Hi, the people who build panel-handling lines keep asking us for a linear axis with two sliders that open and close about a fixed middle, for centring panels and setting guide widths. Today they put two single axes end to end and lose a day getting them to move together. I'd like us to make a proper one, about 500 a year. It should cost us no more than €900 to build, motor included, amplifier not.

Each slider travels 700 mm and carries 8 kg at 0.3 g, with the load's centre of gravity up to 200 mm ahead of or behind the slider's middle. It does a full stroke, rests half a second and goes back, all shift. The cabinets already hold the amplifier for our standard 200 W servo (60 mm square, 77 long, 3,000 rpm, 0.64 N m rated, 1.9 peak), and the programs assume 70 mm of slider travel per motor turn. They have three 24 V NPN inputs: home, and a limit just past each end of the stroke. A dead sensor should be a quick swap. Jogging into an end at 0.5 m/s mustn't hurt anything.

It goes on existing tables, so the base is 120 wide and bolts down from above into M5 threads, 100 apart in two rows 108 apart. The customers' jaws have M6 holes 29 and 47.5 either side of the slider's middle, in rows 103 apart, and a 5 mm dowel in the middle of each row. There's room for 2.3 m of length, 150 of width and 75 of height, loose cables aside. Two fitters lift it in by hand, so 25 kg at most. Sawdust and chips fall on it all day, so keep them out of the works along the whole length.

## Design

**What the stroke asks of the motor**

A 700 mm stroke at 0.3 g takes 0.98 s and peaks at 1.43 m/s, or 1,230 rpm at 70 mm a turn. Two loads and two sliders of about 1.15 kg make 18.3 kg. Speeding them up takes 18.3 × 2.94 = 54 N. The turning parts add about 3 N, seals and guides an estimated 25 N and the covers' brushes 4 N, so 86 N in all.

At 70 mm a turn the effective radius is 11.14 mm. With 95% efficiency the motor gives 0.64 × 0.95 / 0.01114 = 55 N rated and 162 N peak. Braking takes only 28 N, because drag helps. With the half-second rest the mean (RMS) is 52 N. That stays under 55 N only if the estimated drag holds.

**One belt, two directions**

A screw with left and right threads would also tie the sliders together. With a 20 mm lead it must turn at 4,300 rpm. A 16 mm screw, 1.8 m between bearings, whirls at about 600 rpm, and a middle bearing raises that only to 2,400. Two motors would need a second amplifier, which the cabinets don't hold, and the second motor would count against the cost aim.

A toothed belt does it simply: slider A grips the upper run and slider B the lower. A 14-tooth pulley of 5 mm pitch gives exactly 70 mm a turn. The belt is polyurethane with steel cords, 20 wide and 3,795 long. I estimate 150 N of tension at rest. The slack side is worst off when peak thrust starts to close the open sliders: the long tight side gains only about 46 N, which leaves 150 + 46 − 162 = 34 N.

**Where the motor can go**

Bolted straight to the side of the 60 mm pulley block, the motor would reach 30 + 77 = 107 mm from the middle. With 60 on the other side that is 167 wide, over the limit. The length has room, so the motor lies crosswise beyond the drive end, and a 1:1 side belt joins it to the drive shaft 72.5 mm away. Both pulleys have 30 teeth, and the 9 mm belt carries 1.9 / 0.0239 = 80 N at peak. Each pulley has one flange, on opposite sides, so the belt slides on with the second pulley.

The drive shaft is 10 mm C45 in two 6000 bearings. The main belt pulls hardest on it when peak thrust presses the open sliders on their buffers: 266 + 104 = 370 N, which bends it by 3.9 N m. The side belt, at an estimated 160 N, adds 1.3. At the keyway that gives about 65 MPa.

**A guide that fits between the bolts**

The table's bolt heads leave 99.5 mm between them. Two bought rails with 32 mm carriages, beside a 41 mm passage for belt and clamps, need 105. The next size down leaves 2 mm for each wall.

So the base is the guide. A ground steel raceway lies in each wall of the channel and another in each flank of a slider, with one row of 4.762 mm balls between them. The grooves have flats at 45 degrees, so the two rows together hold the slider up, down and sideways. The offset load gives 8 × 9.81 × 0.2 = 16 N m. Spread over some 20 balls a row, that puts about 25 N on the worst ball. The contact stress is near 2,500 MPa before preload, so the tracks are 100Cr6, and their grooves must be hardened.

The base itself is 6063. Its section of about 2,400 mm² weighs 12 kg over 1,862 mm. In steel it would be 35 kg and fail the lift on its own.

**Sliders and ends**

The jaws' outer holes, at 47.5, set the body's length at 110. The lands for them stand at 68, 2 mm above the plastic cover, so jaws sit on metal.

The base's length adds up as 108 to slider A's middle when open, two strokes of 700, 216 between the middles when closed, and 138 at the idler end.

Two steel posts on each slider end carry polyurethane buffers, which touch 3.5 mm beyond the stroke. After 4 mm of squeeze the metal pins land, and the covers are still 1 mm from the drive end plate.

**Keeping sawdust out**

Bellows between the sliders would have to fold from 1,417 mm into 17. A stainless strip, 0.1 thick and 88 wide, lies over the channel instead, held down by magnets in the lips. Inside each slider it rises 9 mm over acetal guides, and rollers lay it down again. The cover's ramps house this hump.

The ramps' mouths stand 2.9 mm above the strip, to pass over its clamp at the drive end, and sawdust lying on the strip would get in there. So a nylon pile brush is glued under each ramp, 8 mm behind the mouth, where it sweeps the strip but stops short of the clamp. It is 8 mm high in 7.4 mm of room. I estimate that it presses with 3 N, which at a friction of 0.3 makes about 1 N of drag, or 4 N for all four.

**How 500 a year shapes the pieces**

The cost aim and this volume pay for extrusion dies and simple moulds, but not for die-casting tools.

- Base, slider bodies and sensor jaws are slices of extrusion, milled only where something fits.
- The raceways are pressed into milled seats, and lips of the extrusion are rolled down on them.
- Covers are ABS from open-and-shut moulds. Ball return caps and strip guides are moulded acetal.
- Pulley block, end plates, idler fork and belt clamps are milled from 6061.
- Flat stainless pieces are cut by laser.

Motor, pulleys, belts, bearings, balls, magnets, brushes and sensors are bought.

**Sensors and leads**

Nothing electric moves. Three slotted NPN sensors stand on plates clamped to the near ledge, and a flag on slider A passes through them. Each lead runs whole from its sensor into an open trough in the base's side, out through a slit hole in the end cap, to its own M8 plug. A sensor can stand anywhere and be changed alone. The motor's two leads end in their own plugs.

**Putting it together**

1. Raceways and magnets go into the base. The sliders are built aside and fed in from its ends.
2. The drive end and idler fork follow, and the belt is threaded round.
3. Each belt clamp is closed from above in the open channel. Its slider is then rolled over it and screwed down through the deck.
4. The end cap goes on, and one screw through it tensions the belt. The idler has 4 mm of travel each way.
5. Motor, side belt and its cover come next, then strip, rollers and slider covers with their brushes, and last the sensors and the flag.

**Check against the brief**

- **Stroke 700:** met, with 707 between buffers.
- **8 kg each at 0.3 g:** met for peak thrust, 86 N of 162. The duty, 52 N of 55, rests on the estimated drag and is to be tested; above about 35 N in all, the wipers must press less.
- **Load 200 mm off the middle:** to be tested. I estimate that the tracks dent at about 93 N m, against 16. Their rolling life, at 14 km in eight hours, must still be worked out with preload and the channel's tolerance; if it is short, the grooves need the balls' curve.
- **200 W servo, 70 mm a turn:** met for fit and travel; steady running is to be tested. The load's inertia is about 80 times the rotor's, so the amplifier needs low gains, its vibration filter and a braking resistor. The buyer must be asked whether the amplifier allows this ratio and has these.
- **Three NPN signals:** met in number and place. The slots stand open to falling sawdust, though, and a blocked beam reads as a limit, so they need a hood, or inductive sensors instead. The closed-end sensor leaves our works clamped in its working place, 805 mm from the drive end. A plain plate would cover the table bolt at 830 there and have to be moved to bolt the axis down. If it weren't put back, the closing end would have no limit, so the plates are notched to let the bolts pass.
- **Sensor swap:** met. Two screws free the sensor, which unplugs from its lead. The lead itself lifts out sideways once its clip is opened.
- **Jog into an end at 0.5 m/s:** to be tested. That is ½ × 18.3 × 0.5² = 2.3 J, against an estimated 2 J for each of four buffers. It puts about 1.1 kN on each slider, whose moment on the tracks must be worked out once the buyer gives the load's height. A crash at full speed is about 19 J and ends on the metal pins; the guides must be checked after it. The limits trip only 3 mm before the buffers, too late to stop a fast move.
- **Table and jaw holes:** met, in rows 108 and 103 apart. Sliders are moved aside to reach the bolts under them, and the sensor plates are notched for theirs.
- **Size:** met, at 2,068 long with the loose sensor plugs, 135 wide without the loose motor plugs, and 68 high.
- **25 kg:** met by estimate, at about 19 kg.
- **Sawdust:** not met yet. The brushes close the 2.9 mm that the ramps' mouths leave above the strip, over the full 96 mm across the channel's walls. Beside each slider, where the strip is lifted, 1 mm stays open between wings and lips, down to the balls; it needs a seal that isn't in the model yet. The brushes must be run in sawdust, to see that it doesn't pack between mouth and brush or get past. Their drag must be measured too: I estimate 4 N, and the duty has room for only about 10 N from all four and that seal.
- **€900:** not costed; quotes are needed before release. One motor without a brake, extrusions, and guides built into the base serve it.

The closing gap between the sliders can crush a hand; the machine around the axis has to guard it.

design.py (build123d, millimetres) builds the pieces and their assembly, and ends with product, the parts list, where each made piece names the folder of its shop programs. Its other words: bodies: what moves as one, the first standing still; joins: how the copies of a body hold; joints: a tree, each at 0 in the pose drawn; stops: copies that meet at the end of a range; couples: gears, screws, belts and cables; cables: drawn only; order: each copy with the way it comes from, and how far; show: about six seconds of the product at work; stands: false if it is held, hung or bolted down; mounted: what a wall, door or bench holds; bends: pressed aside as the other moves; in_place: wound, tied or threaded where it sits; carries: the load of its use; yearly: how many are made in a year; spec: the ratings, loads, sizes and flows of such a product; drives: what moves each axis; tools: tool points with their payload. Part 1 of 3:

FILE: design.py
"""Twin-slider belt axis: 120 wide, 70 mm a motor turn, 700 stroke, 200 W servo, three NPN sensors.

One toothed belt carries slider A on its upper run and slider B on its lower run, so that the two open and close together.
x runs along the base from its drive end; heights are from the base's underside; the sensors and the belt housing are on -y.
"""
import math

from build123d import *


# Metric screws: pitch, tap drill, clearance hole (ISO 273), counterbore
PITCH = {2.5: 0.45, 3: 0.5, 4: 0.7, 5: 0.8, 6: 1}
TAP_DRILL = {2.5: 2.05, 3: 2.5, 4: 3.3, 5: 4.2, 6: 5}
CLEARANCE = {2.5: 2.9, 3: 3.4, 4: 4.5, 5: 5.5, 6: 6.6}
COUNTERBORE = {3: 6, 4: 8, 5: 9.5, 6: 11}
COUNTERSINK = 2.24  # head of ISO 10642, in diameters
DOWEL_D, DOWEL_L, DOWEL_SEAT = 4, 10, 5.5  # ISO 2338 m6, shut in between two blind H7 holes
WASHER_T = 0.8  # ISO 7089 M4
REAM_RUN = 1.5  # drilled depth under a reamed hole
LEAD_IN = 0.5

# Base
BASE_L, BASE_W = 1862, 120
LEDGE_Z, WALL_W, LIP_Z = 39, 96, 51
BASE_CHAMFER = 1
RECESS_Z, RECESS_DEPTH = (12, 26.5), 1.5  # along each side; the sensor jaws hook under its top edge
FLUTE_Z = (45, 47.6)  # along each upper wall: the mouth of a trough for the sensor leads
TROUGH_Y, TROUGH_FLOOR_Z = (41, 46.3), 42.3  # the leads are laid in from the side, anywhere along the base
CHANNEL_W, FLOOR_Z = 77, 9
MOUNT_FIRST, MOUNT_PITCH, MOUNT_COUNT, MOUNT_Y = 30, 100, 19, 54
NOTCH_DEPTH = 7  # takes the head of an ISO 4762 M5 bolt
MAGNET_W, MAGNET_T, MAGNET_Y, MAGNET_PLAY, MAGNET_SINK = 3, 1.5, 41.75, 0.4, 0.2
END_SCREWS_LOW, END_SCREWS_HIGH = [(-44, 7), (44, 7)], [(-54.5, 32), (54.5, 32)]
END_SCREW_GRIP, END_THREAD = 6, 12
END_DOWELS = [(-30, 4.5), (30, 4.5)]
END_RELIEF = 0.3  # under both end plates, so that only the base lies on the table
EARTH_Y, EARTH_Z, EARTH_THREAD = 53, 19.5, 8  # M4 for the user's earth lug, in the far end

# Ball guide: one row of 3/16 inch balls on each side of a slider
BALL_D, BALL_Y, BALL_Z, BALL_COUNT = 4.762, 37, 22, 50
PRELOAD = 0.004  # a ball is so much larger than the room between opposite flanks; each slider gets its gauge, in steps of 0.002
TURN_R, RETURN_D = 5, 5.2
RACE_H, RACE_T, RACE_PRESS = 12, 5, 0.04  # ground on its back and edges, and pressed sideways into a milled seat
RACE_BEVEL = 2  # a bead on each side of the seat is then rolled down on to these bevels
RACE_GAP = 1  # between the faces of two raceways
GROOVE_DEPTH = (BALL_D - PRELOAD) / math.sqrt(2) - RACE_GAP / 2  # four-point contact on two ground flats at 45 degrees, in place of a gothic arch
ROOT_D, ROOT_DEPTH = 2, 3.1
EASE_D, EASE_SINK, EASE_L, EASE_ANGLE = 5, 0.15, 6, 4  # both ends of a slider's groove flare, so that the balls run into the load without a step

# Drive: HTD 5M belts and pulleys
BELT_PITCH, BELT_BACK, BELT_LAND = 5, 1.17, 0.57  # back and land from the pitch line
BELT_TOOTH = [(0.6, 1.95), (1.25, 1.2), (1.5, 0)]  # half a tooth: along the belt, depth below the land; its arcs are chords
TOOTH_GAP_W, TOOTH_GAP_DEPTH = 3.1, 2.16
AXIS_Z, DRIVE_X = 31, -44
MAIN_TEETH, MAIN_BELT_W, MAIN_CENTRES = 14, 20, 1862.5
MAIN_FLANGE_D, MAIN_BOSS_D, MAIN_PULLEY_L = 25, 14, 28
SIDE_TEETH, SIDE_BELT_W, SIDE_CENTRES = 30, 9, 72.5  # 1:1, belt 295-5M
SIDE_FLANGE_D, SIDE_HUB_D, SIDE_HUB_L, SIDE_PULLEY_Y = 54, 38, 8, -39  # one flange on each pulley, on opposite sides, so that the belt slides on
FLANGE_T, BELT_PLAY = 1.5, 2
LEAD = MAIN_TEETH * BELT_PITCH
MAIN_R, SIDE_R = LEAD / (2 * math.pi), SIDE_TEETH * BELT_PITCH / (2 * math.pi)
IDLER_X, MOTOR_X = DRIVE_X + MAIN_CENTRES, DRIVE_X - SIDE_CENTRES
SHAFT_D, SHAFT_PRESS, SHAFT_SLIP = 10, 0.01, 0.02  # ground: m5 under bearings and main pulleys
BEARING_D, BEARING_W, BEARING_LIP_D = 26, 8, 22  # bearing 6000-2RS
BEARING_FLOAT = 0.1
KEY_L, KEY_W, KEY_SEAT, KEY_HUB = 16, 3, 1.8, 1.4  # DIN 6885 A 3 x 3
KEY_CHAMFER = {3: 0.2, 5: 0.3}
CLIP_T, CLIP_GROOVE_D, CLIP_GROOVE_W = 1.2, 27.2, 1.3  # DIN 472 26 x 1.2

# End plates, pulley block, motor plate, belt cover
PLATE_T, PLATE_H, PLATE_TOP_W, SHOULDER_R, NECK_R, PLATE_CHAMFER = 12, 59, 95, 7, 3.5, 1
TONGUE_Z, TONGUE_PLAY, TONGUE_R = 46, 1, 1  # enters the channel and carries the strip's end
WINDOW_W, WINDOW_H, WINDOW_R = 28, 26.5, 5.5  # belt window
CAP_T, CAP_SHOULDER_R = 13, 1.5
BLOCK_S = 60
BLOCK_SCREWS = [(y, z) for y in (-20.5, 20.5) for z in (-13, 7)]  # from the shaft's height
BLOCK_DOWELS = [(0, -23), (0, 23)]
SIDE_SCREWS = [(x, z) for x in (-22, 22) for z in (-22, 22)]
SIDE_DOWELS = [(0, -22), (0, 22)]
SIDE_THREAD, SIDE_SINK, SIDE_DOWEL_DEPTH = 10, 4.4, 6
HOUSING_L, HOUSING_H, HOUSING_CORNER, HOUSING_GAP, MOTOR_PLATE_T = 144.5, 61, 2, 0.5, 8
HOUSING_X = -PLATE_T - HOUSING_GAP - HOUSING_L / 2
TAKE_UP, PILOT_PLAY = 2, 0.1  # travel of the motor each way
NUT_L, NUT_W, NUT_T, NUT_PLAY = 14, 8, 4, 0.3  # a steel sliding nut bridges each of the motor's slots, in a pocket that keeps it from turning
HOOD_H, HOOD_CROWN, HOOD_WALL, HOOD_CHAMFER, HOOD_SEAM = 33.5, 2.5, 2.2, 1.5, 0.4
HOOD_SCREWS = [(-80, -14), (-80, 14)]  # between the belt's runs, reached between motor and block
HOOD_BOSS_D, HOOD_PILOT_D, HOOD_SCREW_D, HOOD_RIB_T, HOOD_RIB_Z = 8, 3.3, 4.2, 1.2, 14
DRAFT = 1

# Servo motor, 60 mm frame
MOTOR_S, MOTOR_FLANGE_T, MOTOR_STATOR_L, MOTOR_L = 60, 7, 56, 77
MOTOR_FLAT, ENCODER_FLAT = 39, 25
MOTOR_PILOT_D, MOTOR_PILOT_L, MOTOR_PCD = 50, 3, 70
MOTOR_SHAFT_D, MOTOR_SHAFT_L = 14, 30
MOTOR_KEY_L, MOTOR_KEY_W, MOTOR_KEY_SEAT, MOTOR_KEY_HUB = 20, 5, 3, 2.3  # DIN 6885 A 5 x 5
POWER_PLUG = [(5.5, 37.5, 27, 19, 4), (6, 37, 14, 8, 9.5)]  # foot, then hood: height from the shaft, distance from the flange, sizes, how far proud
ENCODER_PLUG = [(-7, 65.5, 25, 23, 4), (-7.5, 63.5, 17, 15, 10)]
PLUG_CHAMFER = 0.8
MOTOR_TORQUE, MOTOR_PEAK, MOTOR_RPM, EFFICIENCY = 0.64, 1.9, 3000, 0.95
MOTOR_BOLT = MOTOR_PCD / 2 * math.cos(math.pi / 4)
MOTOR_BOLTS = [(x, z) for x in (-MOTOR_BOLT, MOTOR_BOLT) for z in (-MOTOR_BOLT, MOTOR_BOLT)]
INLINE_D, INLINE_L, INLINE_X, INLINE_Y = 15, 40, -93, (73, 56.5)  # plugs on the motor's power and encoder leads

# Idler fork, from the idler's axis
FORK_X, FORK_POCKET_X, FORK_BACK_X = (-16, 38), 16, 21
FORK_W, FORK_GAP, FORK_LUG_W, FORK_R = 50.6, 27, 14, 5.5
FORK_FOOT_Z, FORK_TOP_Z, FORK_PLAY = 15, 47, 0.8
LOCK_X, LOCK_Y, LOCK_SLOT = 30, 15, (26, 34)  # 4 of travel inward, to join the belt, and 4 outward
TENSION_THREAD, TENSION_SINK = 6, 7

# Sliders, from a slider's middle
SLIDER_A_X, SLIDER_B_X, STROKE = 110, 1722, 700
BODY_L, BODY_BOTTOM_Z, BODY_NECK_W, BODY_NECK_Z = 110, 11, 75, 34
TUNNEL_W, TUNNEL_Z = 41, 46  # both runs of the belt pass here
WING_Z, DECK_Z, STEP_Z, STEP_X, STEP_RELIEF_D = 52, 59, 56, 32, 6
LAND_Y, LAND_Z = (46, 57), 68
LAND_GAP_X, LAND_GAP_Z = (10, 21), 62.5  # the cover passes between the three pads of a land
LOAD_HOLES_X, LOAD_DOWEL_D = (-47.5, -29, 29, 47.5), 5  # M6 and 5 H7 for the user's tooling
LAND_MID, LAND_GAP_MID = sum(LAND_Y) / 2, sum(LAND_GAP_X) / 2
FLAG_SCREW_X, FLAG_SCREW_Z = 7, 64.6
GREASE_X, GREASE_Z, NIPPLE_THREAD, PLUG_L, PLUG_THREAD = 10, 54.5, 5, 3, 4
RETURN_Y = BALL_Y - 2 * TURN_R
CAP_SCREWS = [(y, z) for y in (-27.5, 27.5) for z in (-7.5, 7.5)]  # from the balls' height
CAP_THREAD, SPIGOT_SEAT_D, SPIGOT_SEAT = 10.5, 5.2, 2  # each screw's hole begins with a seat for the return cap's spigot

# End stops: two steel posts on each end of a slider. A polyurethane buffer stands 4 proud of each post's pin, and the pins land before a cover can touch
POST_Y, POST_Z, POST_AF, POST_L = 32, 39, 10, 37.5
POST_M, POST_STUD, POST_THREAD, POST_RELIEF_D, POST_RELIEF_W = 5, 10, 11.5, 3.7, 2
PIN_D, PIN_L = 5, 8
BUFFER_D, BUFFER_BORE, BUFFER_H = 11, 4.8, 12  # 95 Shore A: 1 kN and 2 J each when the pin lands, which stops the rated load from 0.85 m/s
STOP_M, STOP_BOLT_L, STOP_HEAD_H, STOP_NUT_H = 6, 35, 4, 5.2  # two bolts in the end cap, set to meet slider B as slider A meets the drive end plate
REACH = BODY_L / 2 + POST_L + BUFFER_H
TRAVEL = [REACH - SLIDER_A_X, (SLIDER_B_X - SLIDER_A_X) / 2 - REACH]  # from buffer to buffer
WORKING = [(sum(TRAVEL) + end * STROKE) / 2 for end in (-1, 1)]  # the stroke, in the middle of the travel
LIMIT_MARGIN = 3  # each limit trips so far before the buffers touch

# Ball return
RETURN_CAP_H, RETURN_CAP_T, RETURN_CAP_L = 22, 2.5, 10
SPIGOT_D, SPIGOT_L = 5.15, 1.5
DOME_R, DOME_H, CAP_BOSS_D, SCOOP_D = 9.6, 11.2, 6.4, 4.3
SPOOL_R, SPOOL_H, SPOOL_PLAY = 4.1, 8, 0.1
WIPER_PLATE_T, WIPER_MARGIN = 1, 0.4
WIPER_T, WIPER_W, WIPER_H, WIPER_R, WIPER_LIP = 1.5, 6, 18, 1, 3.65  # the lip presses 0.2 on both flanks of the base's groove

# Belt clamps: each is closed on the belt in the open channel; its slider is then rolled over it and screwed to it through the deck
CLAMP_L, CLAMP_W, CLAMP_T, CLAMP_RIB, CLAMP_SQUEEZE = 70, 40, 7, 2.5, 0.1
CLAMP_GROOVE_D, CLAMP_PLAY, CLAMP_R, CLAMP_LEAD_IN = 3, 0.4, 2, 1
CLAMP_SCREWS = [(x, y) for x in (-24, 24) for y in (-16, 16)]  # M3, sunk under the tunnel's roof
UPPER_SINK, LOWER_SINK = 3.4, 6
DECK_SCREWS = [(x, y) for x in (-10, 10) for y in (-16, 16)]  # M4
DECK_SINK, DECK_THREAD = 7, 8
LOWER_PAD_T, PASSAGE_W, PASSAGE_Z = 6, 24, 37
LAND_R = MAIN_R - BELT_LAND
CLAMP_GROOVES = [(k + 0.5) * BELT_PITCH - CLAMP_L / 2 for k in range(CLAMP_L // BELT_PITCH)]

# Dust strip and its guides
STRIP_W, STRIP_T = 88, 0.1
STRIP_HIGH, STRIP_LOW, STRIP_R = (48, 60), (78, LIP_Z), 30  # knees of the strip inside a slider
STRIP_CLAMP_W, STRIP_CLAMP_T, STRIP_SCREW_Y = 93, 2, 33.5
STRIP_CLAMP_X = (CAP_T / 2, BASE_L + CAP_T / 2)
STRIP_THREAD = 5
GUIDE_W, GUIDE_NOSE_X, GUIDE_LOW_Z, GUIDE_PLAY, GUIDE_SCREW = 91.4, 66, 52.5, 0.2, (40, 28)
GUIDE_THREAD = 8
CHEEK_Y, CHEEK_X, CHEEK_TOP_Z = (44.6, 47.6), 86.5, 57.3
ROLLER_D, ROLLER_BORE, ROLLER_X, ROLLER_LIFT = 7, 2.2, 83.5, 0.3  # the roller brings the strip within the magnets' reach
AXLE_D, AXLE_L, AXLE_HOLE_D = 2, 100, 2.1  # shut in by the cover's walls
ROLLER_Z = LIP_Z + STRIP_T + ROLLER_LIFT + ROLLER_D / 2

# Slider cover: the top and both ramps are one moulding
COVER_L, COVER_W, COVER_Z, COVER_WALL, COVER_TOP_T, COVER_CHAMFER = 117, 119, 66, 1.8, 2, 1
RAMP_L, RAMP_ROOT_W, RAMP_TIP_W, RAMP_ROOT_Z, RAMP_TIP_Z = 41, 116, 98, 63, 59.5
MOUTH_W, MOUTH_Z = 94, 54  # the strip and its clamp pass under the tip
BRUSH_X, BRUSH_L, BRUSH_BACK, BRUSH_PILE_W = 90, 96, (4.8, 1), 3  # under each ramp; clear of the strip's clamp even when the buffers touch
FLAG_NOTCH, PAD_PLAY, COVER_BOSS_D = 26, 0.4, 7

SENSOR_Y, SENSOR_W, SENSOR_SLOT = -68, 13.6, 5
SENSOR_TAB, SENSOR_TOWER, SENSOR_BODY, SENSOR_BOOT = (8, 3), (14, 15.6), (21.5, 6.5), 28  # where each ends, and its height
SENSOR_SCREW_X, SENSOR_SCREW_PITCH, SENSOR_LEAD_Z = 4, 7, 3
SENSOR_PLATE_X, SENSOR_PLATE_Y, SENSOR_PLATE_T = (0.25, 53), (-75, -49), 3  # its thickness bears the M3 threads and the jaw's pull
SENSOR_NOTCH_X, SENSOR_NOTCH_Y = (14, 30), -59  # lets the table's bolts pass: 19 along the home sensor's plate, 25 along the closed limit's
JAW_X, JAW_L, JAW_HEEL, JAW_HOOK, JAW_GAP, JAW_THREAD = 39.5, 27, 2, 2, 0.8, 8
JAW_SCREW_X, JAW_SCREW_Y, HOOK_SCREW_Y = 8, -69.5, -63  # from the jaw's middle; the second screw, close to the hook
FLAG_T, FLAG_R, FLAG_W, FLAG_FOOT_W, FLAG_FOOT_H, FLAG_ARM_Z, FLAG_TIP_Z = 1.2, 1.2, 15, 22, 6.4, 58.8, 50.5
BEAM_X = (SENSOR_TAB[0] + SENSOR_TOWER[0]) / 2
OPEN_LIMIT_X = SLIDER_A_X + TRAVEL[0] + LIMIT_MARGIN - FLAG_W / 2 + BEAM_X
CLOSED_LIMIT_X = SLIDER_A_X + TRAVEL[1] - LIMIT_MARGIN + FLAG_W / 2 - BEAM_X
# Open limit, home and closed limit: place, and the way that the lead leaves
SENSORS = [(OPEN_LIMIT_X, -1), (OPEN_LIMIT_X, 1), (CLOSED_LIMIT_X, 1)]

# Sensor leads: each runs whole from its sensor to a plug of its own
LEAD_D, LEAD_BEND_R, LEAD_HOLE_D, LEAD_HOLE_Y, LEAD_HOLE_Z = 2.5, 7.5, 6, -43.5, sum(FLUTE_Z) / 2
P_CLIP_D, P_CLIP_W, P_CLIP_T, P_CLIP_BEND, P_CLIP_GAP, P_CLIP_HOLE_D, P_CLIP_HOLE, P_CLIP_END = 5, 10, 1.2, 1, 0.2, 4.4, 10.5, 15.5
P_CLIP_Y, P_CLIP_Z = -12, 19
LEAD_PLUG_D, LEAD_PLUG_L, LEAD_PLUG_Y, LEAD_PLUGS_X = 10, 32, 28, (9, 20, 31)  # from the end cap's outer face

UP, DOWN, FORE, AFT, FAR, NEAR = (0, 0, 1), (0, 0, -1), (1, 0, 0), (-1, 0, 0), (0, 1, 0), (0, -1, 0)
ON, UNDER = (Align.CENTER, Align.CENTER, Align.MIN), (Align.CENTER, Align.CENTER, Align.MAX)
SIDES = (-1, 1)


def seat(point, way):
    """A place on a face that looks the given way."""
    return Plane(origin=point, z_dir=way).location


def facing(way, points):
    return Locations(*[seat(point, way) for point in points])


def hole(d, depth):
    Cylinder(d / 2, depth, align=UNDER, mode=Mode.SUBTRACT)


def drilled_depth(m, thread):
    return thread + 3 * PITCH[m]


def tapped(m, thread):
    hole(m, thread)
    hole(TAP_DRILL[m], drilled_depth(m, thread))


def dowel_hole():
    hole(DOWEL_D, DOWEL_SEAT + REAM_RUN)


def counterbored(m, depth, sink):
    hole(CLEARANCE[m], depth)
    hole(COUNTERBORE[m], sink)


def countersunk(m, depth):
    hole(CLEARANCE[m], depth)
    Cone(m / 2, COUNTERSINK * m / 2, (COUNTERSINK - 1) * m / 2, align=UNDER, mode=Mode.SUBTRACT)


def seat_lead_in(d):
    Cone(d / 2, d / 2 + LEAD_IN, LEAD_IN, align=UNDER, mode=Mode.SUBTRACT)


def span(xs, ys, mode=Mode.ADD):
    """A rectangle between two x and two y."""
    with Locations((sum(xs) / 2, sum(ys) / 2)):
        Rectangle(abs(xs[1] - xs[0]), abs(ys[1] - ys[0]), mode=mode)


def both_sides(half):
    """A symmetric outline from its right half."""
    return half + [(-u, v) for u, v in half[::-1]]


def corners_at(sketch, points):
    return [v for v in sketch.vertices() if any(math.dist((abs(v.X), v.Y), p) < 1e-4 for p in points)]


# ---------------------------------------------------------------- base

MOUNT_X = [MOUNT_FIRST + k * MOUNT_PITCH for k in range(MOUNT_COUNT)]
LOCK_SCREWS = [(IDLER_X + LOCK_X, side * LOCK_Y) for side in SIDES]
MAGNET_Z = LIP_Z - MAGNET_SINK - MAGNET_T
BASE_SEAT_Y, BODY_SEAT_Y = BALL_Y + RACE_GAP / 2 + RACE_T, BALL_Y - RACE_GAP / 2 - RACE_T


def race_seat(wall, floor, rolled, stock):
    """A raceway's seat in a wall, as points (y, z) from the bottom up: with its lips rolled, or with the beads that give them and machining stock on its floor and flanks."""
    out, top, lip = math.copysign(1, wall - floor), RACE_H / 2, abs(wall - floor) - RACE_T + RACE_BEVEL
    if rolled:
        half = [(floor, top), (wall - out * lip, top), (wall, top - lip)]
    else:
        half = [(floor + out * stock, top - stock), (wall - out * stock / 2, top - stock), (wall + out * lip / 2, top + lip), (wall, top + 2 * lip)]
    return [(y, BALL_Z - z) for y, z in half[::-1]] + [(y, BALL_Z + z) for y, z in half]


def base_outline(rolled, stock=0.0):
    """The extruded section (y, z), with machining stock on the underside and in the raceway seats."""
    side, wall, inner, c = BASE_W / 2, WALL_W / 2, CHANNEL_W / 2, BASE_CHAMFER
    magnet_in, magnet_out = (MAGNET_Y + s * (MAGNET_W + MAGNET_PLAY) / 2 for s in SIDES)
    return both_sides([
        (side, -stock), (side, RECESS_Z[0]), (side - RECESS_DEPTH, RECESS_Z[0]), (side - RECESS_DEPTH, RECESS_Z[1]), (side, RECESS_Z[1]),
        (side, LEDGE_Z - c), (side - c, LEDGE_Z), (wall, LEDGE_Z),
        (wall, FLUTE_Z[0]), (TROUGH_Y[1], FLUTE_Z[0]), (TROUGH_Y[1], TROUGH_FLOOR_Z), (TROUGH_Y[0], TROUGH_FLOOR_Z), (TROUGH_Y[0], FLUTE_Z[1]), (wall, FLUTE_Z[1]),
        (wall, LIP_Z - c), (wall - c, LIP_Z),
        (magnet_out, LIP_Z), (magnet_out, MAGNET_Z), (magnet_in, MAGNET_Z), (magnet_in, LIP_Z), (inner, LIP_Z),
        *race_seat(inner, BASE_SEAT_Y, rolled, stock)[::-1], (inner, FLOOR_Z)])


def make_base(rolled=True):
    with BuildPart() as base:
        with BuildSketch(Plane.YZ):
            Polygon(*base_outline(rolled), align=None)
        extrude(amount=BASE_L)
        with BuildSketch(Plane.XY.offset(LEDGE_Z)):  # notches for the bolt heads, open to the side
            with Locations(*[(x, side * BASE_W / 2) for x in MOUNT_X for side in SIDES]):
                SlotCenterToCenter(BASE_W - 2 * MOUNT_Y, COUNTERBORE[5], rotation=90)
        extrude(amount=-NOTCH_DEPTH, mode=Mode.SUBTRACT)
        with Locations(*[(x, side * MOUNT_Y, LEDGE_Z) for x in MOUNT_X for side in SIDES]):
            hole(CLEARANCE[5], LEDGE_Z)
        for x, way in ((0, AFT), (BASE_L, FORE)):
            with facing(way, [(x, y, z) for y, z in END_SCREWS_LOW + END_SCREWS_HIGH]):
                tapped(5, END_THREAD)
            with facing(way, [(x, y, z) for y, z in END_DOWELS]):
                dowel_hole()
        with facing(FORE, [(BASE_L, EARTH_Y, EARTH_Z)]):
            tapped(4, EARTH_THREAD)
        with Locations(*[(x, y, FLOOR_Z) for x, y in LOCK_SCREWS]):
            hole(4, FLOOR_Z)
    return base.part


def raceway(length):
    """Along x; the grooved face lies on z = 0 and looks up."""
    with BuildPart() as race:
        with BuildSketch(Plane.YZ) as section:
            Rectangle(RACE_H + RACE_PRESS, RACE_T, align=(Align.CENTER, Align.MAX))
            chamfer(section.vertices().group_by(Axis.Y)[0], LEAD_IN)
            chamfer(section.vertices().group_by(Axis.Y)[-1], RACE_BEVEL)
            RegularPolygon(GROOVE_DEPTH, 4, mode=Mode.SUBTRACT)
            with Locations((0, ROOT_D / 2 - ROOT_DEPTH)):
                Circle(ROOT_D / 2, mode=Mode.SUBTRACT)
        extrude(amount=length / 2, both=True)
    return race.part


def make_base_raceway():
    return raceway(BASE_L)


def make_magnet_strip():
    with BuildPart() as strip:
        Box(BASE_L, MAGNET_W, MAGNET_T, align=ON)
    return strip.part


STRIP_KNEES = [(x + s * knee[0], knee[1]) for x in (SLIDER_A_X, SLIDER_B_X) for s, knee in ((-1, STRIP_LOW), (-1, STRIP_HIGH), (1, STRIP_HIGH), (1, STRIP_LOW))]
STRIP_ENDS = (LEAD_IN, BASE_L + CAP_T)
STRIP_PATH = [(STRIP_ENDS[0], LIP_Z), *STRIP_KNEES, (STRIP_ENDS[1], LIP_Z)]


def make_dust_strip():
    """Cold-rolled hard, which makes it magnetic."""
    with BuildPart() as strip:
        with BuildSketch(Plane.XZ):
            with BuildLine():
                FilletPolyline(*STRIP_PATH, radius=STRIP_R)
                FilletPolyline(*[(x, z + STRIP_T) for x, z in STRIP_PATH], radius=STRIP_R)
                for x in STRIP_ENDS:
                    Line((x, LIP_Z), (x, LIP_Z + STRIP_T))
            make_face()
        extrude(amount=STRIP_W / 2, both=True)
        with Locations(*[(x, side * STRIP_SCREW_Y, LIP_Z + STRIP_T) for x in STRIP_CLAMP_X for side in SIDES]):
            hole(CLEARANCE[2.5], STRIP_T)
    return strip.part


def strip_clamp_outline():
    with BuildSketch() as outline:
        RectangleRounded(CAP_T - LEAD_IN, STRIP_CLAMP_W, 1)
    return outline.sketch


def make_strip_clamp():
    with BuildPart() as clamp:
        extrude(strip_clamp_outline(), amount=STRIP_CLAMP_T)
        with Locations(*[(0, side * STRIP_SCREW_Y, STRIP_CLAMP_T) for side in SIDES]):
            countersunk(2.5, STRIP_CLAMP_T)
    return clamp.part


# ---------------------------------------------------------------- end plates

def end_outline(height, shoulder_r):
    """The outline (y, z) of an end plate: the ledges, and the raised middle."""
    with BuildSketch() as outline:
        Polygon(*both_sides([(BASE_W / 2, END_RELIEF), (BASE_W / 2, LEDGE_Z), (PLATE_TOP_W / 2, LEDGE_Z), (PLATE_TOP_W / 2, height)]), align=None)
        fillet(corners_at(outline, [(PLATE_TOP_W / 2, LEDGE_Z)]), NECK_R)
        fillet(corners_at(outline, [(PLATE_TOP_W / 2, height)]), shoulder_r)
    return outline.sketch


def end_screw_seats(x, way, thickness, notches):
    """Seats of the screws into the base: the two low ones in counterbores, the others in notches that are open to the side."""
    with facing(way, [(x, y, z) for y, z in END_SCREWS_LOW + notches]):
        counterbored(5, thickness, thickness - END_SCREW_GRIP)
    for y, z in notches:
        with Locations((x, math.copysign(BASE_W / 2, y), z)):
            Box(2 * (thickness - END_SCREW_GRIP), BASE_W - 2 * abs(y), COUNTERBORE[5], mode=Mode.SUBTRACT)


def tongue_outline():
    with BuildSketch() as outline:
        with Locations((0, (TONGUE_Z + LIP_Z) / 2)):
            RectangleRounded(CHANNEL_W - TONGUE_PLAY, LIP_Z - TONGUE_Z, TONGUE_R)
    return outline.sketch


def make_drive_end_plate():
    """The face toward the base lies on x = 0."""
    with BuildPart() as plate:
        extrude(Plane.YZ * end_outline(PLATE_H, SHOULDER_R), amount=PLATE_T, dir=AFT)
        chamfer(plate.faces().sort_by(Axis.X)[0].edges(), PLATE_CHAMFER)
        extrude(Plane.YZ * tongue_outline(), amount=CAP_T, dir=FORE)
        with BuildSketch(Plane.YZ):
            with Locations((0, AXIS_Z)):
                RectangleRounded(WINDOW_W, WINDOW_H, WINDOW_R)
        extrude(amount=CAP_T, both=True, mode=Mode.SUBTRACT)
        end_screw_seats(-PLATE_T, AFT, PLATE_T, END_SCREWS_HIGH)
        with facing(FORE, [(0, y, AXIS_Z + z) for y, z in BLOCK_SCREWS]):
            counterbored(5, PLATE_T, PLATE_T - END_SCREW_GRIP)
        with facing(FORE, [(0, y, z) for y, z in END_DOWELS]):
            dowel_hole()
        with facing(AFT, [(-PLATE_T, y, AXIS_Z + z) for y, z in BLOCK_DOWELS]):
            dowel_hole()
        with Locations(*[(CAP_T / 2, side * STRIP_SCREW_Y, LIP_Z) for side in SIDES]):
            hole(2.5, LIP_Z - TONGUE_Z)
    return plate.part


CAP_NOTCHES = END_SCREWS_HIGH + [(EARTH_Y, EARTH_Z)]
P_CLIP_SCREW = (P_CLIP_Y, P_CLIP_Z - P_CLIP_HOLE)


def make_end_cap():
    """The face toward the base lies on x = 0."""
    with BuildPart() as cap:
        extrude(Plane.YZ * end_outline(LIP_Z, CAP_SHOULDER_R), amount=CAP_T, dir=FORE)
        end_screw_seats(CAP_T, FORE, CAP_T, CAP_NOTCHES)
        with facing(FORE, [(CAP_T, 0, AXIS_Z)]):
            counterbored(TENSION_THREAD, CAP_T, TENSION_SINK)
        with BuildSketch(Plane.YZ):  # the sensor leads pass here; the slit lets them in from the side
            with Locations((LEAD_HOLE_Y, LEAD_HOLE_Z)):
                Circle(LEAD_HOLE_D / 2)
            span((-WALL_W / 2, LEAD_HOLE_Y), FLUTE_Z)
        extrude(amount=CAP_T, mode=Mode.SUBTRACT)
        with facing(FORE, [(CAP_T, *P_CLIP_SCREW)]):
            hole(4, CAP_T)
        with facing(AFT, [(0, y, z) for y, z in END_DOWELS]):
            dowel_hole()
        with facing(AFT, [(0, side * POST_Y, POST_Z) for side in SIDES]):
            hole(STOP_M, CAP_T)
        with Locations(*[(CAP_T / 2, side * STRIP_SCREW_Y, LIP_Z) for side in SIDES]):
            tapped(2.5, STRIP_THREAD)
    return cap.part


# ---------------------------------------------------------------- drive

BLOCK_FACE_X = -PLATE_T - DRIVE_X
BEARING_Y = MAIN_PULLEY_L / 2 + BEARING_W  # outer face of a bearing that lies against the pulley
BORE_END_Y = BEARING_Y + BEARING_FLOAT
SIDE_PULLEY_L = SIDE_BELT_W + BELT_PLAY + 2 * FLANGE_T + SIDE_HUB_L
SIDE_KEY_Y = SIDE_PULLEY_Y - SIDE_PULLEY_L + KEY_L / 2 + 2
MOTOR_KEY_Z = MOTOR_SHAFT_L - MOTOR_KEY_L / 2 - 1


def block_outline():
    with BuildSketch() as outline:
        span((-BLOCK_S / 2, BLOCK_FACE_X), (-BLOCK_S / 2, BLOCK_S / 2))
    return outline.sketch


def make_pulley_block():
    """The origin lies on the drive shaft. Shaft, pulley and both bearings go in from the motor plate's side.

    The belt's pocket ends at the shaft. Behind it the bore keeps the belt in the pulley's teeth, so that turning the shaft draws the belt's end round and out again.
    """
    with BuildPart() as block:
        extrude(Plane.XZ * block_outline(), amount=BLOCK_S / 2, both=True)
        with facing(NEAR, [(0, -BLOCK_S / 2, 0)]):
            hole(BEARING_LIP_D, BLOCK_S)
            hole(BEARING_D, BLOCK_S / 2 + BORE_END_Y)
            seat_lead_in(BEARING_D)
        with BuildSketch(Plane.YZ.offset(BLOCK_FACE_X)):
            RectangleRounded(WINDOW_W, WINDOW_H, WINDOW_R)
        extrude(amount=-BLOCK_FACE_X, mode=Mode.SUBTRACT)
        with facing(FORE, [(BLOCK_FACE_X, y, z) for y, z in BLOCK_SCREWS]):
            tapped(5, END_THREAD)
        with facing(FORE, [(BLOCK_FACE_X, y, z) for y, z in BLOCK_DOWELS]):
            dowel_hole()
        with facing(NEAR, [(x, -BLOCK_S / 2, z) for x, z in SIDE_SCREWS]):
            tapped(4, SIDE_THREAD)
        with facing(NEAR, [(x, -BLOCK_S / 2, z) for x, z in SIDE_DOWELS]):
            dowel_hole()
    return block.part


def housing_outline():
    with BuildSketch() as outline:
        Rectangle(HOUSING_L, HOUSING_H)
        chamfer(outline.vertices(), HOUSING_CORNER)
    return outline.sketch


PLATE_DRIVE_X, PLATE_MOTOR_X = DRIVE_X - HOUSING_X, MOTOR_X - HOUSING_X
PLATE_HOOD_SCREWS = [(x - HOUSING_X, y) for x, y in HOOD_SCREWS]
NUT_POCKET = (NUT_L + 2 * TAKE_UP + NUT_PLAY, NUT_W + NUT_PLAY)


def make_motor_plate():
    """Motor and pulley block lie against z = 0; the slots set the side belt's tension."""
    bolts = [(PLATE_MOTOR_X + x, y) for x, y in MOTOR_BOLTS]
    with BuildPart() as plate:
        extrude(housing_outline(), amount=MOTOR_PLATE_T)
        with BuildSketch():
            with Locations((PLATE_MOTOR_X, 0)):
                SlotCenterToCenter(2 * TAKE_UP, MOTOR_PILOT_D + PILOT_PLAY)
            with Locations(*bolts):
                SlotCenterToCenter(2 * TAKE_UP, CLEARANCE[5])
            with Locations((PLATE_DRIVE_X, 0)):
                Circle(BEARING_LIP_D / 2)
            with Locations(*PLATE_HOOD_SCREWS):
                Circle(CLEARANCE[4] / 2)
        extrude(amount=MOTOR_PLATE_T, mode=Mode.SUBTRACT)
        with BuildSketch(Plane.XY.offset(MOTOR_PLATE_T)):
            with Locations(*bolts):
                SlotOverall(*NUT_POCKET)
        extrude(amount=-NUT_T, mode=Mode.SUBTRACT)
        with Locations(*[(PLATE_DRIVE_X + x, y, MOTOR_PLATE_T) for x, y in SIDE_SCREWS]):
            counterbored(4, MOTOR_PLATE_T, SIDE_SINK)
        with facing(DOWN, [(PLATE_DRIVE_X + x, y, 0) for x, y in SIDE_DOWELS]):
            hole(DOWEL_D, SIDE_DOWEL_DEPTH)
    return plate.part


def motor_nut_outline():
    with BuildSketch() as outline:
        SlotOverall(NUT_L, NUT_W)
    return outline.sketch


def make_motor_nut():
    with BuildPart() as nut:
        extrude(motor_nut_outline(), amount=NUT_T)
        with Locations((0, 0, NUT_T)):
            hole(5, NUT_T)
    return nut.part


def hood_body(inset):
    """The belt cover's outside, or with an inset of one wall the room in it. The crown is two arcs that meet in the middle."""
    end, low, high = HOUSING_L / 2, HOOD_H - inset, HOOD_H + HOOD_CROWN - inset
    with BuildPart() as body:
        with BuildSketch():
            Rectangle(HOUSING_L - 2 * inset, HOUSING_H - 2 * inset)
        extrude(amount=high + 1, taper=DRAFT)
        with BuildSketch(Plane.XZ):
            with BuildLine():
                Polyline((-end, low), (-end, 0), (end, 0), (end, low))
                for side in SIDES:
                    ThreePointArc((side * end, low), (side * end / 2, low + 0.65 * HOOD_CROWN), (0, high))
            make_face()
        extrude(amount=HOUSING_H, both=True, mode=Mode.INTERSECT)
        chamfer([e for e in body.edges() if e.bounding_box().min.Z > low - 1 and abs(e.center().X) > 1], HOOD_CHAMFER - inset / 2.5)
        with BuildSketch() as rim:
            Rectangle(HOUSING_L + 2, HOUSING_H + 2)
            chamfer(rim.vertices(), HOUSING_CORNER + 2 + 1.5 * inset)
        extrude(amount=high + 1, taper=DRAFT, mode=Mode.INTERSECT)
    return body.part


def hood_room():
    """The room in the belt cover, with its two screw bosses, the rib between them and their cored holes."""
    with BuildPart() as room:
        add(hood_body(HOOD_WALL))
        height, depth = HOOD_H + HOOD_CROWN, HOOD_H + HOOD_CROWN - HOOD_WALL
        with BuildSketch():
            with Locations(*PLATE_HOOD_SCREWS):
                Circle(HOOD_BOSS_D / 2)
        extrude(amount=height, taper=-DRAFT / 2, mode=Mode.SUBTRACT)
        with BuildSketch(Plane.XY.offset(HOOD_RIB_Z)):
            (x, low), (_, high) = PLATE_HOOD_SCREWS
            span((x - HOOD_RIB_T / 2, x + HOOD_RIB_T / 2), (low, high))
        extrude(amount=height - HOOD_RIB_Z, taper=-DRAFT / 2, mode=Mode.SUBTRACT)
        with Locations(*PLATE_HOOD_SCREWS):
            Cone(HOOD_PILOT_D / 2 + 0.1, HOOD_PILOT_D / 2 - 0.2, depth, align=ON)
    return room.part


def make_belt_cover():
    """Its rim lies on z = 0."""
    with BuildPart() as cover:
        add(hood_body(0))
        add(hood_room(), mode=Mode.SUBTRACT)
        with BuildSketch(Plane.XZ):  # the line down the middle of the crown
            with Locations((0, HOOD_H + HOOD_CROWN)):
                RegularPolygon(HOOD_SEAM, 4)
        extrude(amount=HOUSING_H, both=True, mode=Mode.SUBTRACT)
    return cover.part


def keyway(radius, z, length, width, depth):
    """A closed keyway on the +x side of a shaft along z."""
    with BuildSketch(Plane.YZ.offset(radius - depth)) as slot:
        with Locations((0, z)):
            SlotOverall(length, width, rotation=90)
    extrude(slot.sketch, amount=2 * depth, mode=Mode.SUBTRACT)


def shaft_profile(steps):
    """Radius and z round a shaft of (diameter, from, to) steps, with chamfered ends."""
    points = [(d / 2, z) for d, start, end in steps for z in (start, end)]
    (r0, z0), (r1, z1) = points[0], points[-1]
    return [(0, z0), (r0 - LEAD_IN, z0), (r0, z0 + LEAD_IN), *points[1:-1], (r1, z1 - LEAD_IN), (r1 - LEAD_IN, z1), (0, z1)]


JOURNAL_D, HUB_SEAT_D = SHAFT_D + SHAFT_PRESS, SHAFT_D - SHAFT_SLIP
DRIVE_SHAFT_STEPS = [(JOURNAL_D, -BEARING_Y, MAIN_PULLEY_L / 2), (MAIN_BOSS_D, MAIN_PULLEY_L / 2, BLOCK_S / 2 - BEARING_W),
                     (JOURNAL_D, BLOCK_S / 2 - BEARING_W, BLOCK_S / 2), (HUB_SEAT_D, BLOCK_S / 2, SIDE_PULLEY_L - SIDE_PULLEY_Y)]
IDLER_SHAFT_STEPS = [(JOURNAL_D, -BEARING_Y, BEARING_Y)]


def make_drive_shaft():
    """z = 0 is the middle of the main pulley."""
    with BuildPart() as shaft:
        with BuildSketch(Plane.XZ):
            Polygon(*shaft_profile(DRIVE_SHAFT_STEPS), align=None)
        revolve(axis=Axis.Z)
        for z in (0, -SIDE_KEY_Y):
            keyway(SHAFT_D / 2, z, KEY_L, KEY_W, KEY_SEAT)
    return shaft.part


def make_idler_shaft():
    with BuildPart() as shaft:
        with BuildSketch(Plane.XZ):
            Polygon(*shaft_profile(IDLER_SHAFT_STEPS), align=None)
        revolve(axis=Axis.Z)
        keyway(SHAFT_D / 2, 0, KEY_L, KEY_W, KEY_SEAT)
    return shaft.part


def fork_outline():
    """The plan of the fork above its foot: two cheeks, the back and the lug for the tension screw."""
    with BuildSketch() as outline:
        span((FORK_X[0], FORK_BACK_X), (-FORK_W / 2, FORK_W / 2))
        span((FORK_BACK_X, FORK_X[1]), (-FORK_LUG_W / 2, FORK_LUG_W / 2))
        span((FORK_X[0], FORK_POCKET_X), (-FORK_GAP / 2, FORK_GAP / 2), Mode.SUBTRACT)
        fillet([v for v in outline.vertices() if FORK_X[0] < v.X < FORK_X[1] and abs(v.Y) < FORK_W / 2 - 1], FORK_R)
    return outline.sketch


FOOT_W, LOCK_SLOTS = CHANNEL_W - FORK_PLAY, [(sum(LOCK_SLOT) / 2, side * LOCK_Y) for side in SIDES]


def foot_outline():
    with BuildSketch() as outline:
        span(FORK_X, (-FOOT_W / 2, FOOT_W / 2))
    return outline.sketch


def make_idler_fork():
    """The origin lies on the idler's axis; the foot slides between the walls of the channel."""
    with BuildPart() as fork:
        with BuildSketch(Plane.XY.offset(FLOOR_Z - AXIS_Z)):
            add(foot_outline())
            with Locations(*LOCK_SLOTS):
                SlotCenterToCenter(LOCK_SLOT[1] - LOCK_SLOT[0], CLEARANCE[4], mode=Mode.SUBTRACT)
        extrude(amount=FORK_FOOT_Z - FLOOR_Z)
        extrude(Plane.XY.offset(FORK_FOOT_Z - AXIS_Z) * fork_outline(), amount=FORK_TOP_Z - FORK_FOOT_Z, dir=UP)
        with facing(NEAR, [(0, -FORK_W / 2, 0)]):
            hole(BEARING_LIP_D, FORK_W)
            hole(BEARING_D, FORK_W / 2 + BORE_END_Y)
            seat_lead_in(BEARING_D)
        with facing(NEAR, [(0, -BEARING_Y - CLIP_GROOVE_W, 0)]):
            hole(CLIP_GROOVE_D, CLIP_GROOVE_W)
        with facing(FORE, [(FORK_X[1], 0, 0)]):
            hole(TENSION_THREAD, FORK_X[1] - FORK_POCKET_X)
    return fork.part


# ---------------------------------------------------------------- sliders

def body_outline(rolled, stock=0.0):
    """The extruded section (y, z) of a slider, with machining stock on the lands and in the raceway seats."""
    flank, neck = BALL_Y - RACE_GAP, BODY_NECK_W / 2
    return both_sides([
        (TUNNEL_W / 2, TUNNEL_Z), (TUNNEL_W / 2, BODY_BOTTOM_Z), (flank, BODY_BOTTOM_Z),
        *race_seat(flank, BODY_SEAT_Y, rolled, stock), (flank, BODY_NECK_Z - (neck - flank)), (neck, BODY_NECK_Z), (neck, WING_Z), (LAND_Y[1], WING_Z),
        (LAND_Y[1], LAND_Z + stock), (LAND_Y[0], LAND_Z + stock), (LAND_Y[0], DECK_Z)])


LOAD_HOLES = [(x, side * LAND_MID) for side in SIDES for x in LOAD_HOLES_X]
COVER_SCREWS = [(end * LAND_GAP_MID, side * LAND_MID) for end in SIDES for side in SIDES]
GUIDE_SCREWS = [(end * GUIDE_SCREW[0], side * GUIDE_SCREW[1]) for end in SIDES for side in SIDES]
GREASE_DEPTH = LAND_Y[1] - RETURN_Y - 1
GREASE_WAYS = [(GREASE_X, side * RETURN_Y) for side in SIDES]


def make_slider_body(rolled=True):
    with BuildPart() as body:
        with BuildSketch(Plane.YZ):
            Polygon(*body_outline(rolled), align=None)
            with Locations(*[(side * RETURN_Y, BALL_Z) for side in SIDES]):
                Circle(RETURN_D / 2, mode=Mode.SUBTRACT)
        extrude(amount=BODY_L / 2, both=True)
        with BuildSketch(Plane.XY.offset(STEP_Z)):  # seats of the strip guides
            for end in SIDES:
                span((end * STEP_X, end * BODY_L / 2), (-LAND_Y[0], LAND_Y[0]))
            with GridLocations(2 * STEP_X, 2 * LAND_Y[0] - STEP_RELIEF_D, 2, 2):
                Circle(STEP_RELIEF_D / 2)
        extrude(amount=DECK_Z - STEP_Z, mode=Mode.SUBTRACT)
        with BuildSketch(Plane.XY.offset(LAND_GAP_Z)):
            for end in SIDES:
                span([end * x for x in LAND_GAP_X], (-LAND_Y[1], LAND_Y[1]))
        extrude(amount=LAND_Z - LAND_GAP_Z, mode=Mode.SUBTRACT)
        with Locations(*[(x, y, LAND_Z) for x, y in LOAD_HOLES]):
            hole(6, LAND_Z - WING_Z)
        with Locations(*[(0, side * LAND_MID, LAND_Z) for side in SIDES]):
            hole(LOAD_DOWEL_D, LAND_Z - WING_Z)
        with Locations(*[(x, y, LAND_GAP_Z) for x, y in COVER_SCREWS]):
            hole(3, LAND_GAP_Z - WING_Z)
        with Locations(*[(x, y, STEP_Z) for x, y in GUIDE_SCREWS]):
            tapped(3, GUIDE_THREAD)
        with Locations(*[(x, y, DECK_Z) for x, y in DECK_SCREWS]):
            counterbored(4, DECK_Z - TUNNEL_Z, DECK_SINK)
        with Locations(*[(x, y, DECK_Z) for x, y in GREASE_WAYS]):  # down to the return bores, plugged at the top
            hole(4, PLUG_THREAD)
            hole(TAP_DRILL[4], DECK_Z - BALL_Z)
        for side, way in ((-1, NEAR), (1, FAR)):
            with facing(way, [(end * FLAG_SCREW_X, side * LAND_Y[1], FLAG_SCREW_Z) for end in SIDES]):
                hole(3, LAND_Y[1] - LAND_Y[0])
            with facing(way, [(GREASE_X, side * LAND_Y[1], GREASE_Z)]):
                hole(3, NIPPLE_THREAD)
                hole(TAP_DRILL[3], GREASE_DEPTH)
        for end, way in ((-1, AFT), (1, FORE)):
            with facing(way, [(end * BODY_L / 2, y, BALL_Z + z) for y, z in CAP_SCREWS]):
                tapped(3, CAP_THREAD)
                hole(SPIGOT_SEAT_D, SPIGOT_SEAT)
            with facing(way, [(end * BODY_L / 2, side * POST_Y, POST_Z) for side in SIDES]):
                tapped(POST_M, POST_THREAD)
    return body.part


def make_slider_raceway():
    with BuildPart() as race:
        add(raceway(BODY_L))
        for end in SIDES:
            with facing((-end, 0, math.tan(math.radians(EASE_ANGLE))), [(end * BODY_L / 2, 0, RACE_GAP / 2 - EASE_SINK)]):
                Cylinder(EASE_D / 2, 2 * EASE_L, mode=Mode.SUBTRACT)
    return race.part


def make_buffer_post():
    """Its shoulder lies on z = 0. The pin carries the buffer, and its tip is the metal stop."""
    tip, thread = POST_L + PIN_L, POST_M / 2
    with BuildPart() as post:
        with BuildSketch(Plane.XZ):
            Polygon((0, -POST_STUD), (thread - LEAD_IN, -POST_STUD), (thread, LEAD_IN - POST_STUD), (thread, -POST_RELIEF_W), (POST_RELIEF_D / 2, -POST_RELIEF_W),
                    (POST_RELIEF_D / 2, 0), (PIN_D / 2, 0), (PIN_D / 2, tip - LEAD_IN), (PIN_D / 2 - LEAD_IN, tip), (0, tip), align=None)
        revolve(axis=Axis.Z)
        hexagon(POST_AF, 0, POST_L)
    return post.part


def make_buffer():
    """A length of tube, stretched on to the post's pin."""
    return ring(BUFFER_D, BUFFER_BORE, BUFFER_H)


PAD_SCREWS = [(y, z) for y, z in CAP_SCREWS if y > 0]


def return_outline(margin=0.0):
    """The outline of a return cap about the balls' height, from the tunnel to the middle of the balls."""
    with BuildSketch() as outline:
        span((TUNNEL_W / 2, BALL_Y - margin), (-RETURN_CAP_H / 2, RETURN_CAP_H / 2))
        fillet(outline.vertices(), 1)
        with Locations(*PAD_SCREWS):
            Circle(CLEARANCE[3] / 2, mode=Mode.SUBTRACT)
    return outline.sketch


ACROSS_TURN = (90, 0, 0)
TURN_Y = BALL_Y - TURN_R


def spool(radius, height):
    """A half cylinder on z = 0 about y, with drafted ends."""
    with BuildPart() as half:
        with BuildSketch():
            Rectangle(3 * radius, height)
        extrude(amount=radius + 1, taper=DRAFT)
        Cylinder(radius, 2 * height, rotation=ACROSS_TURN, mode=Mode.INTERSECT)
    return half.part


def ball_turn():
    """The room in a return cap for one turn of the balls and for its guide."""
    with BuildPart() as turn:
        Torus(TURN_R, RETURN_D / 2, rotation=ACROSS_TURN)
        Cylinder(TURN_R - 0.1, RETURN_D - 0.1, rotation=ACROSS_TURN)
        split(bisect_by=Plane.XY)
        add(spool(SPOOL_R + SPOOL_PLAY, SPOOL_H + 2 * SPOOL_PLAY))
    return turn.part


def cap_screw_hole():
    with BuildPart() as pin:
        with Locations((0, 0, -SPIGOT_L)):
            Cone(CLEARANCE[3] / 2, CLEARANCE[3] / 2 - 0.1, SPIGOT_L + RETURN_CAP_L, align=ON)
    return pin.part


def make_return_cap():
    """One for each turn of the balls. It lies on the slider's end with z = 0, located by two spigots; the scoop runs in the base's groove."""
    with BuildPart() as cap:
        with BuildSketch():
            span((TUNNEL_W / 2 + 1, BALL_Y), (-DOME_H / 2, DOME_H / 2))
        extrude(amount=RETURN_CAP_L, taper=DRAFT)
        with Locations((BALL_Y, 0)):
            Cone(SCOOP_D / 2, SCOOP_D / 2 - 0.2, RETURN_CAP_L, align=ON)
        with Locations((TURN_Y, 0)):
            Cylinder(DOME_R, 2 * DOME_H, rotation=ACROSS_TURN, mode=Mode.INTERSECT)
        extrude(return_outline(), amount=RETURN_CAP_T)
        with Locations(*PAD_SCREWS):
            Cone(CAP_BOSS_D / 2 + 0.1, CAP_BOSS_D / 2 - 0.1, RETURN_CAP_L, align=ON)
            Cylinder(SPIGOT_D / 2, SPIGOT_L, align=UNDER)
            add(cap_screw_hole(), mode=Mode.SUBTRACT)
        with Locations((TURN_Y, 0)):
            add(ball_turn(), mode=Mode.SUBTRACT)
    return cap.part

def make_return_guide():
    with BuildPart() as guide:
        add(spool(SPOOL_R, SPOOL_H))
        Torus(TURN_R, RETURN_D / 2, rotation=ACROSS_TURN, mode=Mode.SUBTRACT)
    return guide.part


WIPER_CORNERS = [(-WIPER_W, -WIPER_H / 2), (0, -WIPER_H / 2), (0, -WIPER_LIP), (WIPER_LIP, 0), (0, WIPER_LIP), (0, WIPER_H / 2), (-WIPER_W, WIPER_H / 2)]


def make_wiper():
    """About the middle of the balls; the lip looks along +x."""
    with BuildPart() as wiper:
        with BuildSketch() as outline:
            Polygon(*WIPER_CORNERS, align=None)
            fillet(outline.vertices(), WIPER_R)
        extrude(amount=WIPER_T)
    return wiper.part


def make_wiper_plate():
    with BuildPart() as plate:
        extrude(return_outline(margin=WIPER_MARGIN), amount=WIPER_PLATE_T)
    return plate.part


def toothed_rib(face_z, way):
    """The rib of a belt clamp, with its face at face_z looking up (1) or down (-1): one groove for each tooth of the HTD 5M belt."""
    with BuildSketch(Plane.XZ) as teeth:
        span((-CLAMP_L / 2, CLAMP_L / 2), (face_z, face_z - way * CLAMP_RIB))
        with Locations(*[(x, face_z) for x in CLAMP_GROOVES]):
            SlotOverall(2 * TOOTH_GAP_DEPTH, CLAMP_GROOVE_D, rotation=90, mode=Mode.SUBTRACT)
    extrude(teeth.sketch, amount=MAIN_BELT_W / 2, both=True)


UPPER_JOINT_Z = AXIS_Z + LAND_R - CLAMP_RIB  # where clamp and pad meet
LOWER_JOINT_Z = AXIS_Z - LAND_R + CLAMP_RIB
PAD_CHANNEL = CLAMP_RIB + BELT_BACK + BELT_LAND - CLAMP_SQUEEZE
UPPER_PAD_H, LOWER_PAD_H, LOWER_CLAMP_H = TUNNEL_Z - UPPER_JOINT_Z, PAD_CHANNEL + LOWER_PAD_T, TUNNEL_Z - LOWER_JOINT_Z


def clamp_block(height):
    """Its joint face lies on z = 0; the ends of its back are chamfered to enter the slider's tunnel."""
    with BuildSketch() as plan:
        RectangleRounded(CLAMP_L, CLAMP_W, CLAMP_R)
    extrude(plan.sketch, amount=-height)
    with BuildSketch(Plane.XZ) as ends:
        with Locations(*[(end * CLAMP_L / 2, -height) for end in SIDES]):
            RegularPolygon(CLAMP_LEAD_IN, 4)
    extrude(ends.sketch, amount=CLAMP_W, both=True, mode=Mode.SUBTRACT)


def make_upper_clamp():
    """Slider A: takes both cut ends of the belt, seven teeth of each."""
    with BuildPart() as clamp:
        clamp_block(CLAMP_T)
        toothed_rib(CLAMP_RIB, 1)
        with Locations(*CLAMP_SCREWS):
            hole(3, CLAMP_T)
    return clamp.part


def make_lower_clamp():
    """Slider B: straddles the upper run and grips the lower one, 368 of the belt's 759 teeth from the joint. Drawn with its teeth up."""
    with BuildPart() as clamp:
        clamp_block(LOWER_CLAMP_H)
        toothed_rib(CLAMP_RIB, 1)
        with Locations((0, 0, -LOWER_CLAMP_H)):
            Box(CLAMP_L, PASSAGE_W, TUNNEL_Z - PASSAGE_Z, align=ON, mode=Mode.SUBTRACT)
        with facing(DOWN, [(x, y, -LOWER_CLAMP_H) for x, y in CLAMP_SCREWS]):
            counterbored(3, LOWER_CLAMP_H, LOWER_SINK)
        with facing(DOWN, [(x, y, -LOWER_CLAMP_H) for x, y in DECK_SCREWS]):
            tapped(4, DECK_THREAD)
    return clamp.part


def belt_pad(height):
    """A channel that fits over a clamp's rib and presses the belt into its teeth."""
    clamp_block(height)
    Box(CLAMP_L, MAIN_BELT_W + CLAMP_PLAY, PAD_CHANNEL, align=UNDER, mode=Mode.SUBTRACT)


def make_upper_pad():
    with BuildPart() as pad:
        belt_pad(UPPER_PAD_H)
        with facing(DOWN, [(x, y, -UPPER_PAD_H) for x, y in CLAMP_SCREWS]):
            counterbored(3, UPPER_PAD_H, UPPER_SINK)
        with Locations(*DECK_SCREWS):
            hole(4, UPPER_PAD_H)
    return pad.part


def make_lower_pad():
    with BuildPart() as pad:
        belt_pad(LOWER_PAD_H)
        with Locations(*CLAMP_SCREWS):
            hole(3, LOWER_PAD_H)
    return pad.part


STRIP_SLOPE = (STRIP_HIGH[1] - STRIP_LOW[1]) / (STRIP_LOW[0] - STRIP_HIGH[0])
GUIDE_UNDERSIDE = [(STEP_X + GUIDE_PLAY, STEP_Z), (BODY_L / 2 + GUIDE_PLAY, STEP_Z), (BODY_L / 2 + 2 * GUIDE_PLAY, GUIDE_LOW_Z), (GUIDE_NOSE_X, GUIDE_LOW_Z)]
GUIDE_SCREW_Z = STRIP_HIGH[1] - 0.7


def strip_guide_moulding():
    nose_z = STRIP_HIGH[1] - STRIP_SLOPE * (GUIDE_NOSE_X - STRIP_HIGH[0])
    with BuildPart() as guide:
        with BuildSketch(Plane.XZ) as side_view:
            Polygon(*GUIDE_UNDERSIDE, (GUIDE_NOSE_X - 0.1, nose_z), STRIP_HIGH, (STEP_X + 2 * GUIDE_PLAY, STRIP_HIGH[1]), align=None)
            fillet(corners_at(side_view, [STRIP_HIGH]), STRIP_R - 1)
        extrude(amount=GUIDE_W, both=True)
        with BuildSketch(Plane.XY.offset(GUIDE_LOW_Z)):
            span((0, CHEEK_X), (-GUIDE_W / 2, GUIDE_W / 2))
        extrude(amount=LAND_Z - GUIDE_LOW_Z, taper=DRAFT, mode=Mode.INTERSECT)
        with BuildSketch(Plane.XY.offset(GUIDE_LOW_Z)):
            for side in SIDES:
                span((BODY_L / 2 + 1, CHEEK_X), [side * y for y in CHEEK_Y])
        extrude(amount=CHEEK_TOP_Z - GUIDE_LOW_Z, taper=DRAFT)
        with Locations(*[(GUIDE_SCREW[0], side * GUIDE_SCREW[1], GUIDE_SCREW_Z) for side in SIDES]):
            countersunk(3, GUIDE_SCREW_Z - STEP_Z)
            Cylinder(COUNTERSINK * 3 / 2, 1, align=ON, mode=Mode.SUBTRACT)
    return guide.part


def make_strip_guide():
    """Lifts the strip over the slider's deck; its cheeks carry the roller that lays the strip down again."""
    with BuildPart() as guide:
        add(strip_guide_moulding())
        with facing(FAR, [(ROLLER_X, CHEEK_Y[1], ROLLER_Z)]):
            hole(AXLE_HOLE_D, 2 * CHEEK_Y[1])
    return guide.part


def make_strip_roller():
    with BuildPart() as roller:
        Cylinder(ROLLER_D / 2, STRIP_W)
        Cylinder(ROLLER_BORE / 2, STRIP_W, mode=Mode.SUBTRACT)
    return roller.part


def make_roller_axle():
    with BuildPart() as axle:
        Cylinder(AXLE_D / 2, AXLE_L)
    return axle.part


def cover_sides(outline, inset):
    """Drafted walls on the cover's rim, one inset inside an outline."""
    with BuildPart() as sides:
        with BuildSketch(Plane.XY.offset(WING_Z)):
            Polygon(*outline, align=None)
            if inset:
                offset(amount=-inset, kind=Kind.INTERSECTION)
        extrude(amount=LAND_Z - WING_Z, taper=DRAFT)
    return sides.part


COVER_TIP_X = COVER_L / 2 + RAMP_L
COVER_PLAN = both_sides([(COVER_L / 2, -COVER_W / 2), (COVER_L / 2, COVER_W / 2)])
RAMP_PLAN = both_sides([(COVER_L / 2, -RAMP_ROOT_W / 2), (COVER_TIP_X, -RAMP_TIP_W / 2), (COVER_TIP_X, RAMP_TIP_W / 2), (COVER_L / 2, RAMP_ROOT_W / 2)])


def cover_body(inset):
    """The slider cover's outside, or with an inset of one wall the room in it: a flat middle between two ramps."""
    with BuildPart() as middle:
        add(cover_sides(COVER_PLAN, inset))
        split(bisect_by=Plane.XY.offset(COVER_Z - COVER_TOP_T if inset else COVER_Z), keep=Keep.BOTTOM)
        if not inset:
            chamfer(middle.edges().group_by(Axis.Z)[-1].filter_by(Axis.Y), COVER_CHAMFER)
    with BuildPart() as body:
        add(cover_sides(RAMP_PLAN, inset))
        with BuildSketch(Plane.XZ):
            Polygon(*both_sides([(COVER_TIP_X, WING_Z), (COVER_TIP_X, RAMP_TIP_Z - inset), (COVER_L / 2, RAMP_ROOT_Z - inset)]), align=None)
        extrude(amount=COVER_W, both=True, mode=Mode.INTERSECT)
        if not inset:
            chamfer([e for e in body.edges() if e.bounding_box().min.Z > WING_Z + 1 and not (e.length > RAMP_TIP_W and abs(e.center().Y) < 1)], COVER_CHAMFER)
        add(middle.part)
    return body.part
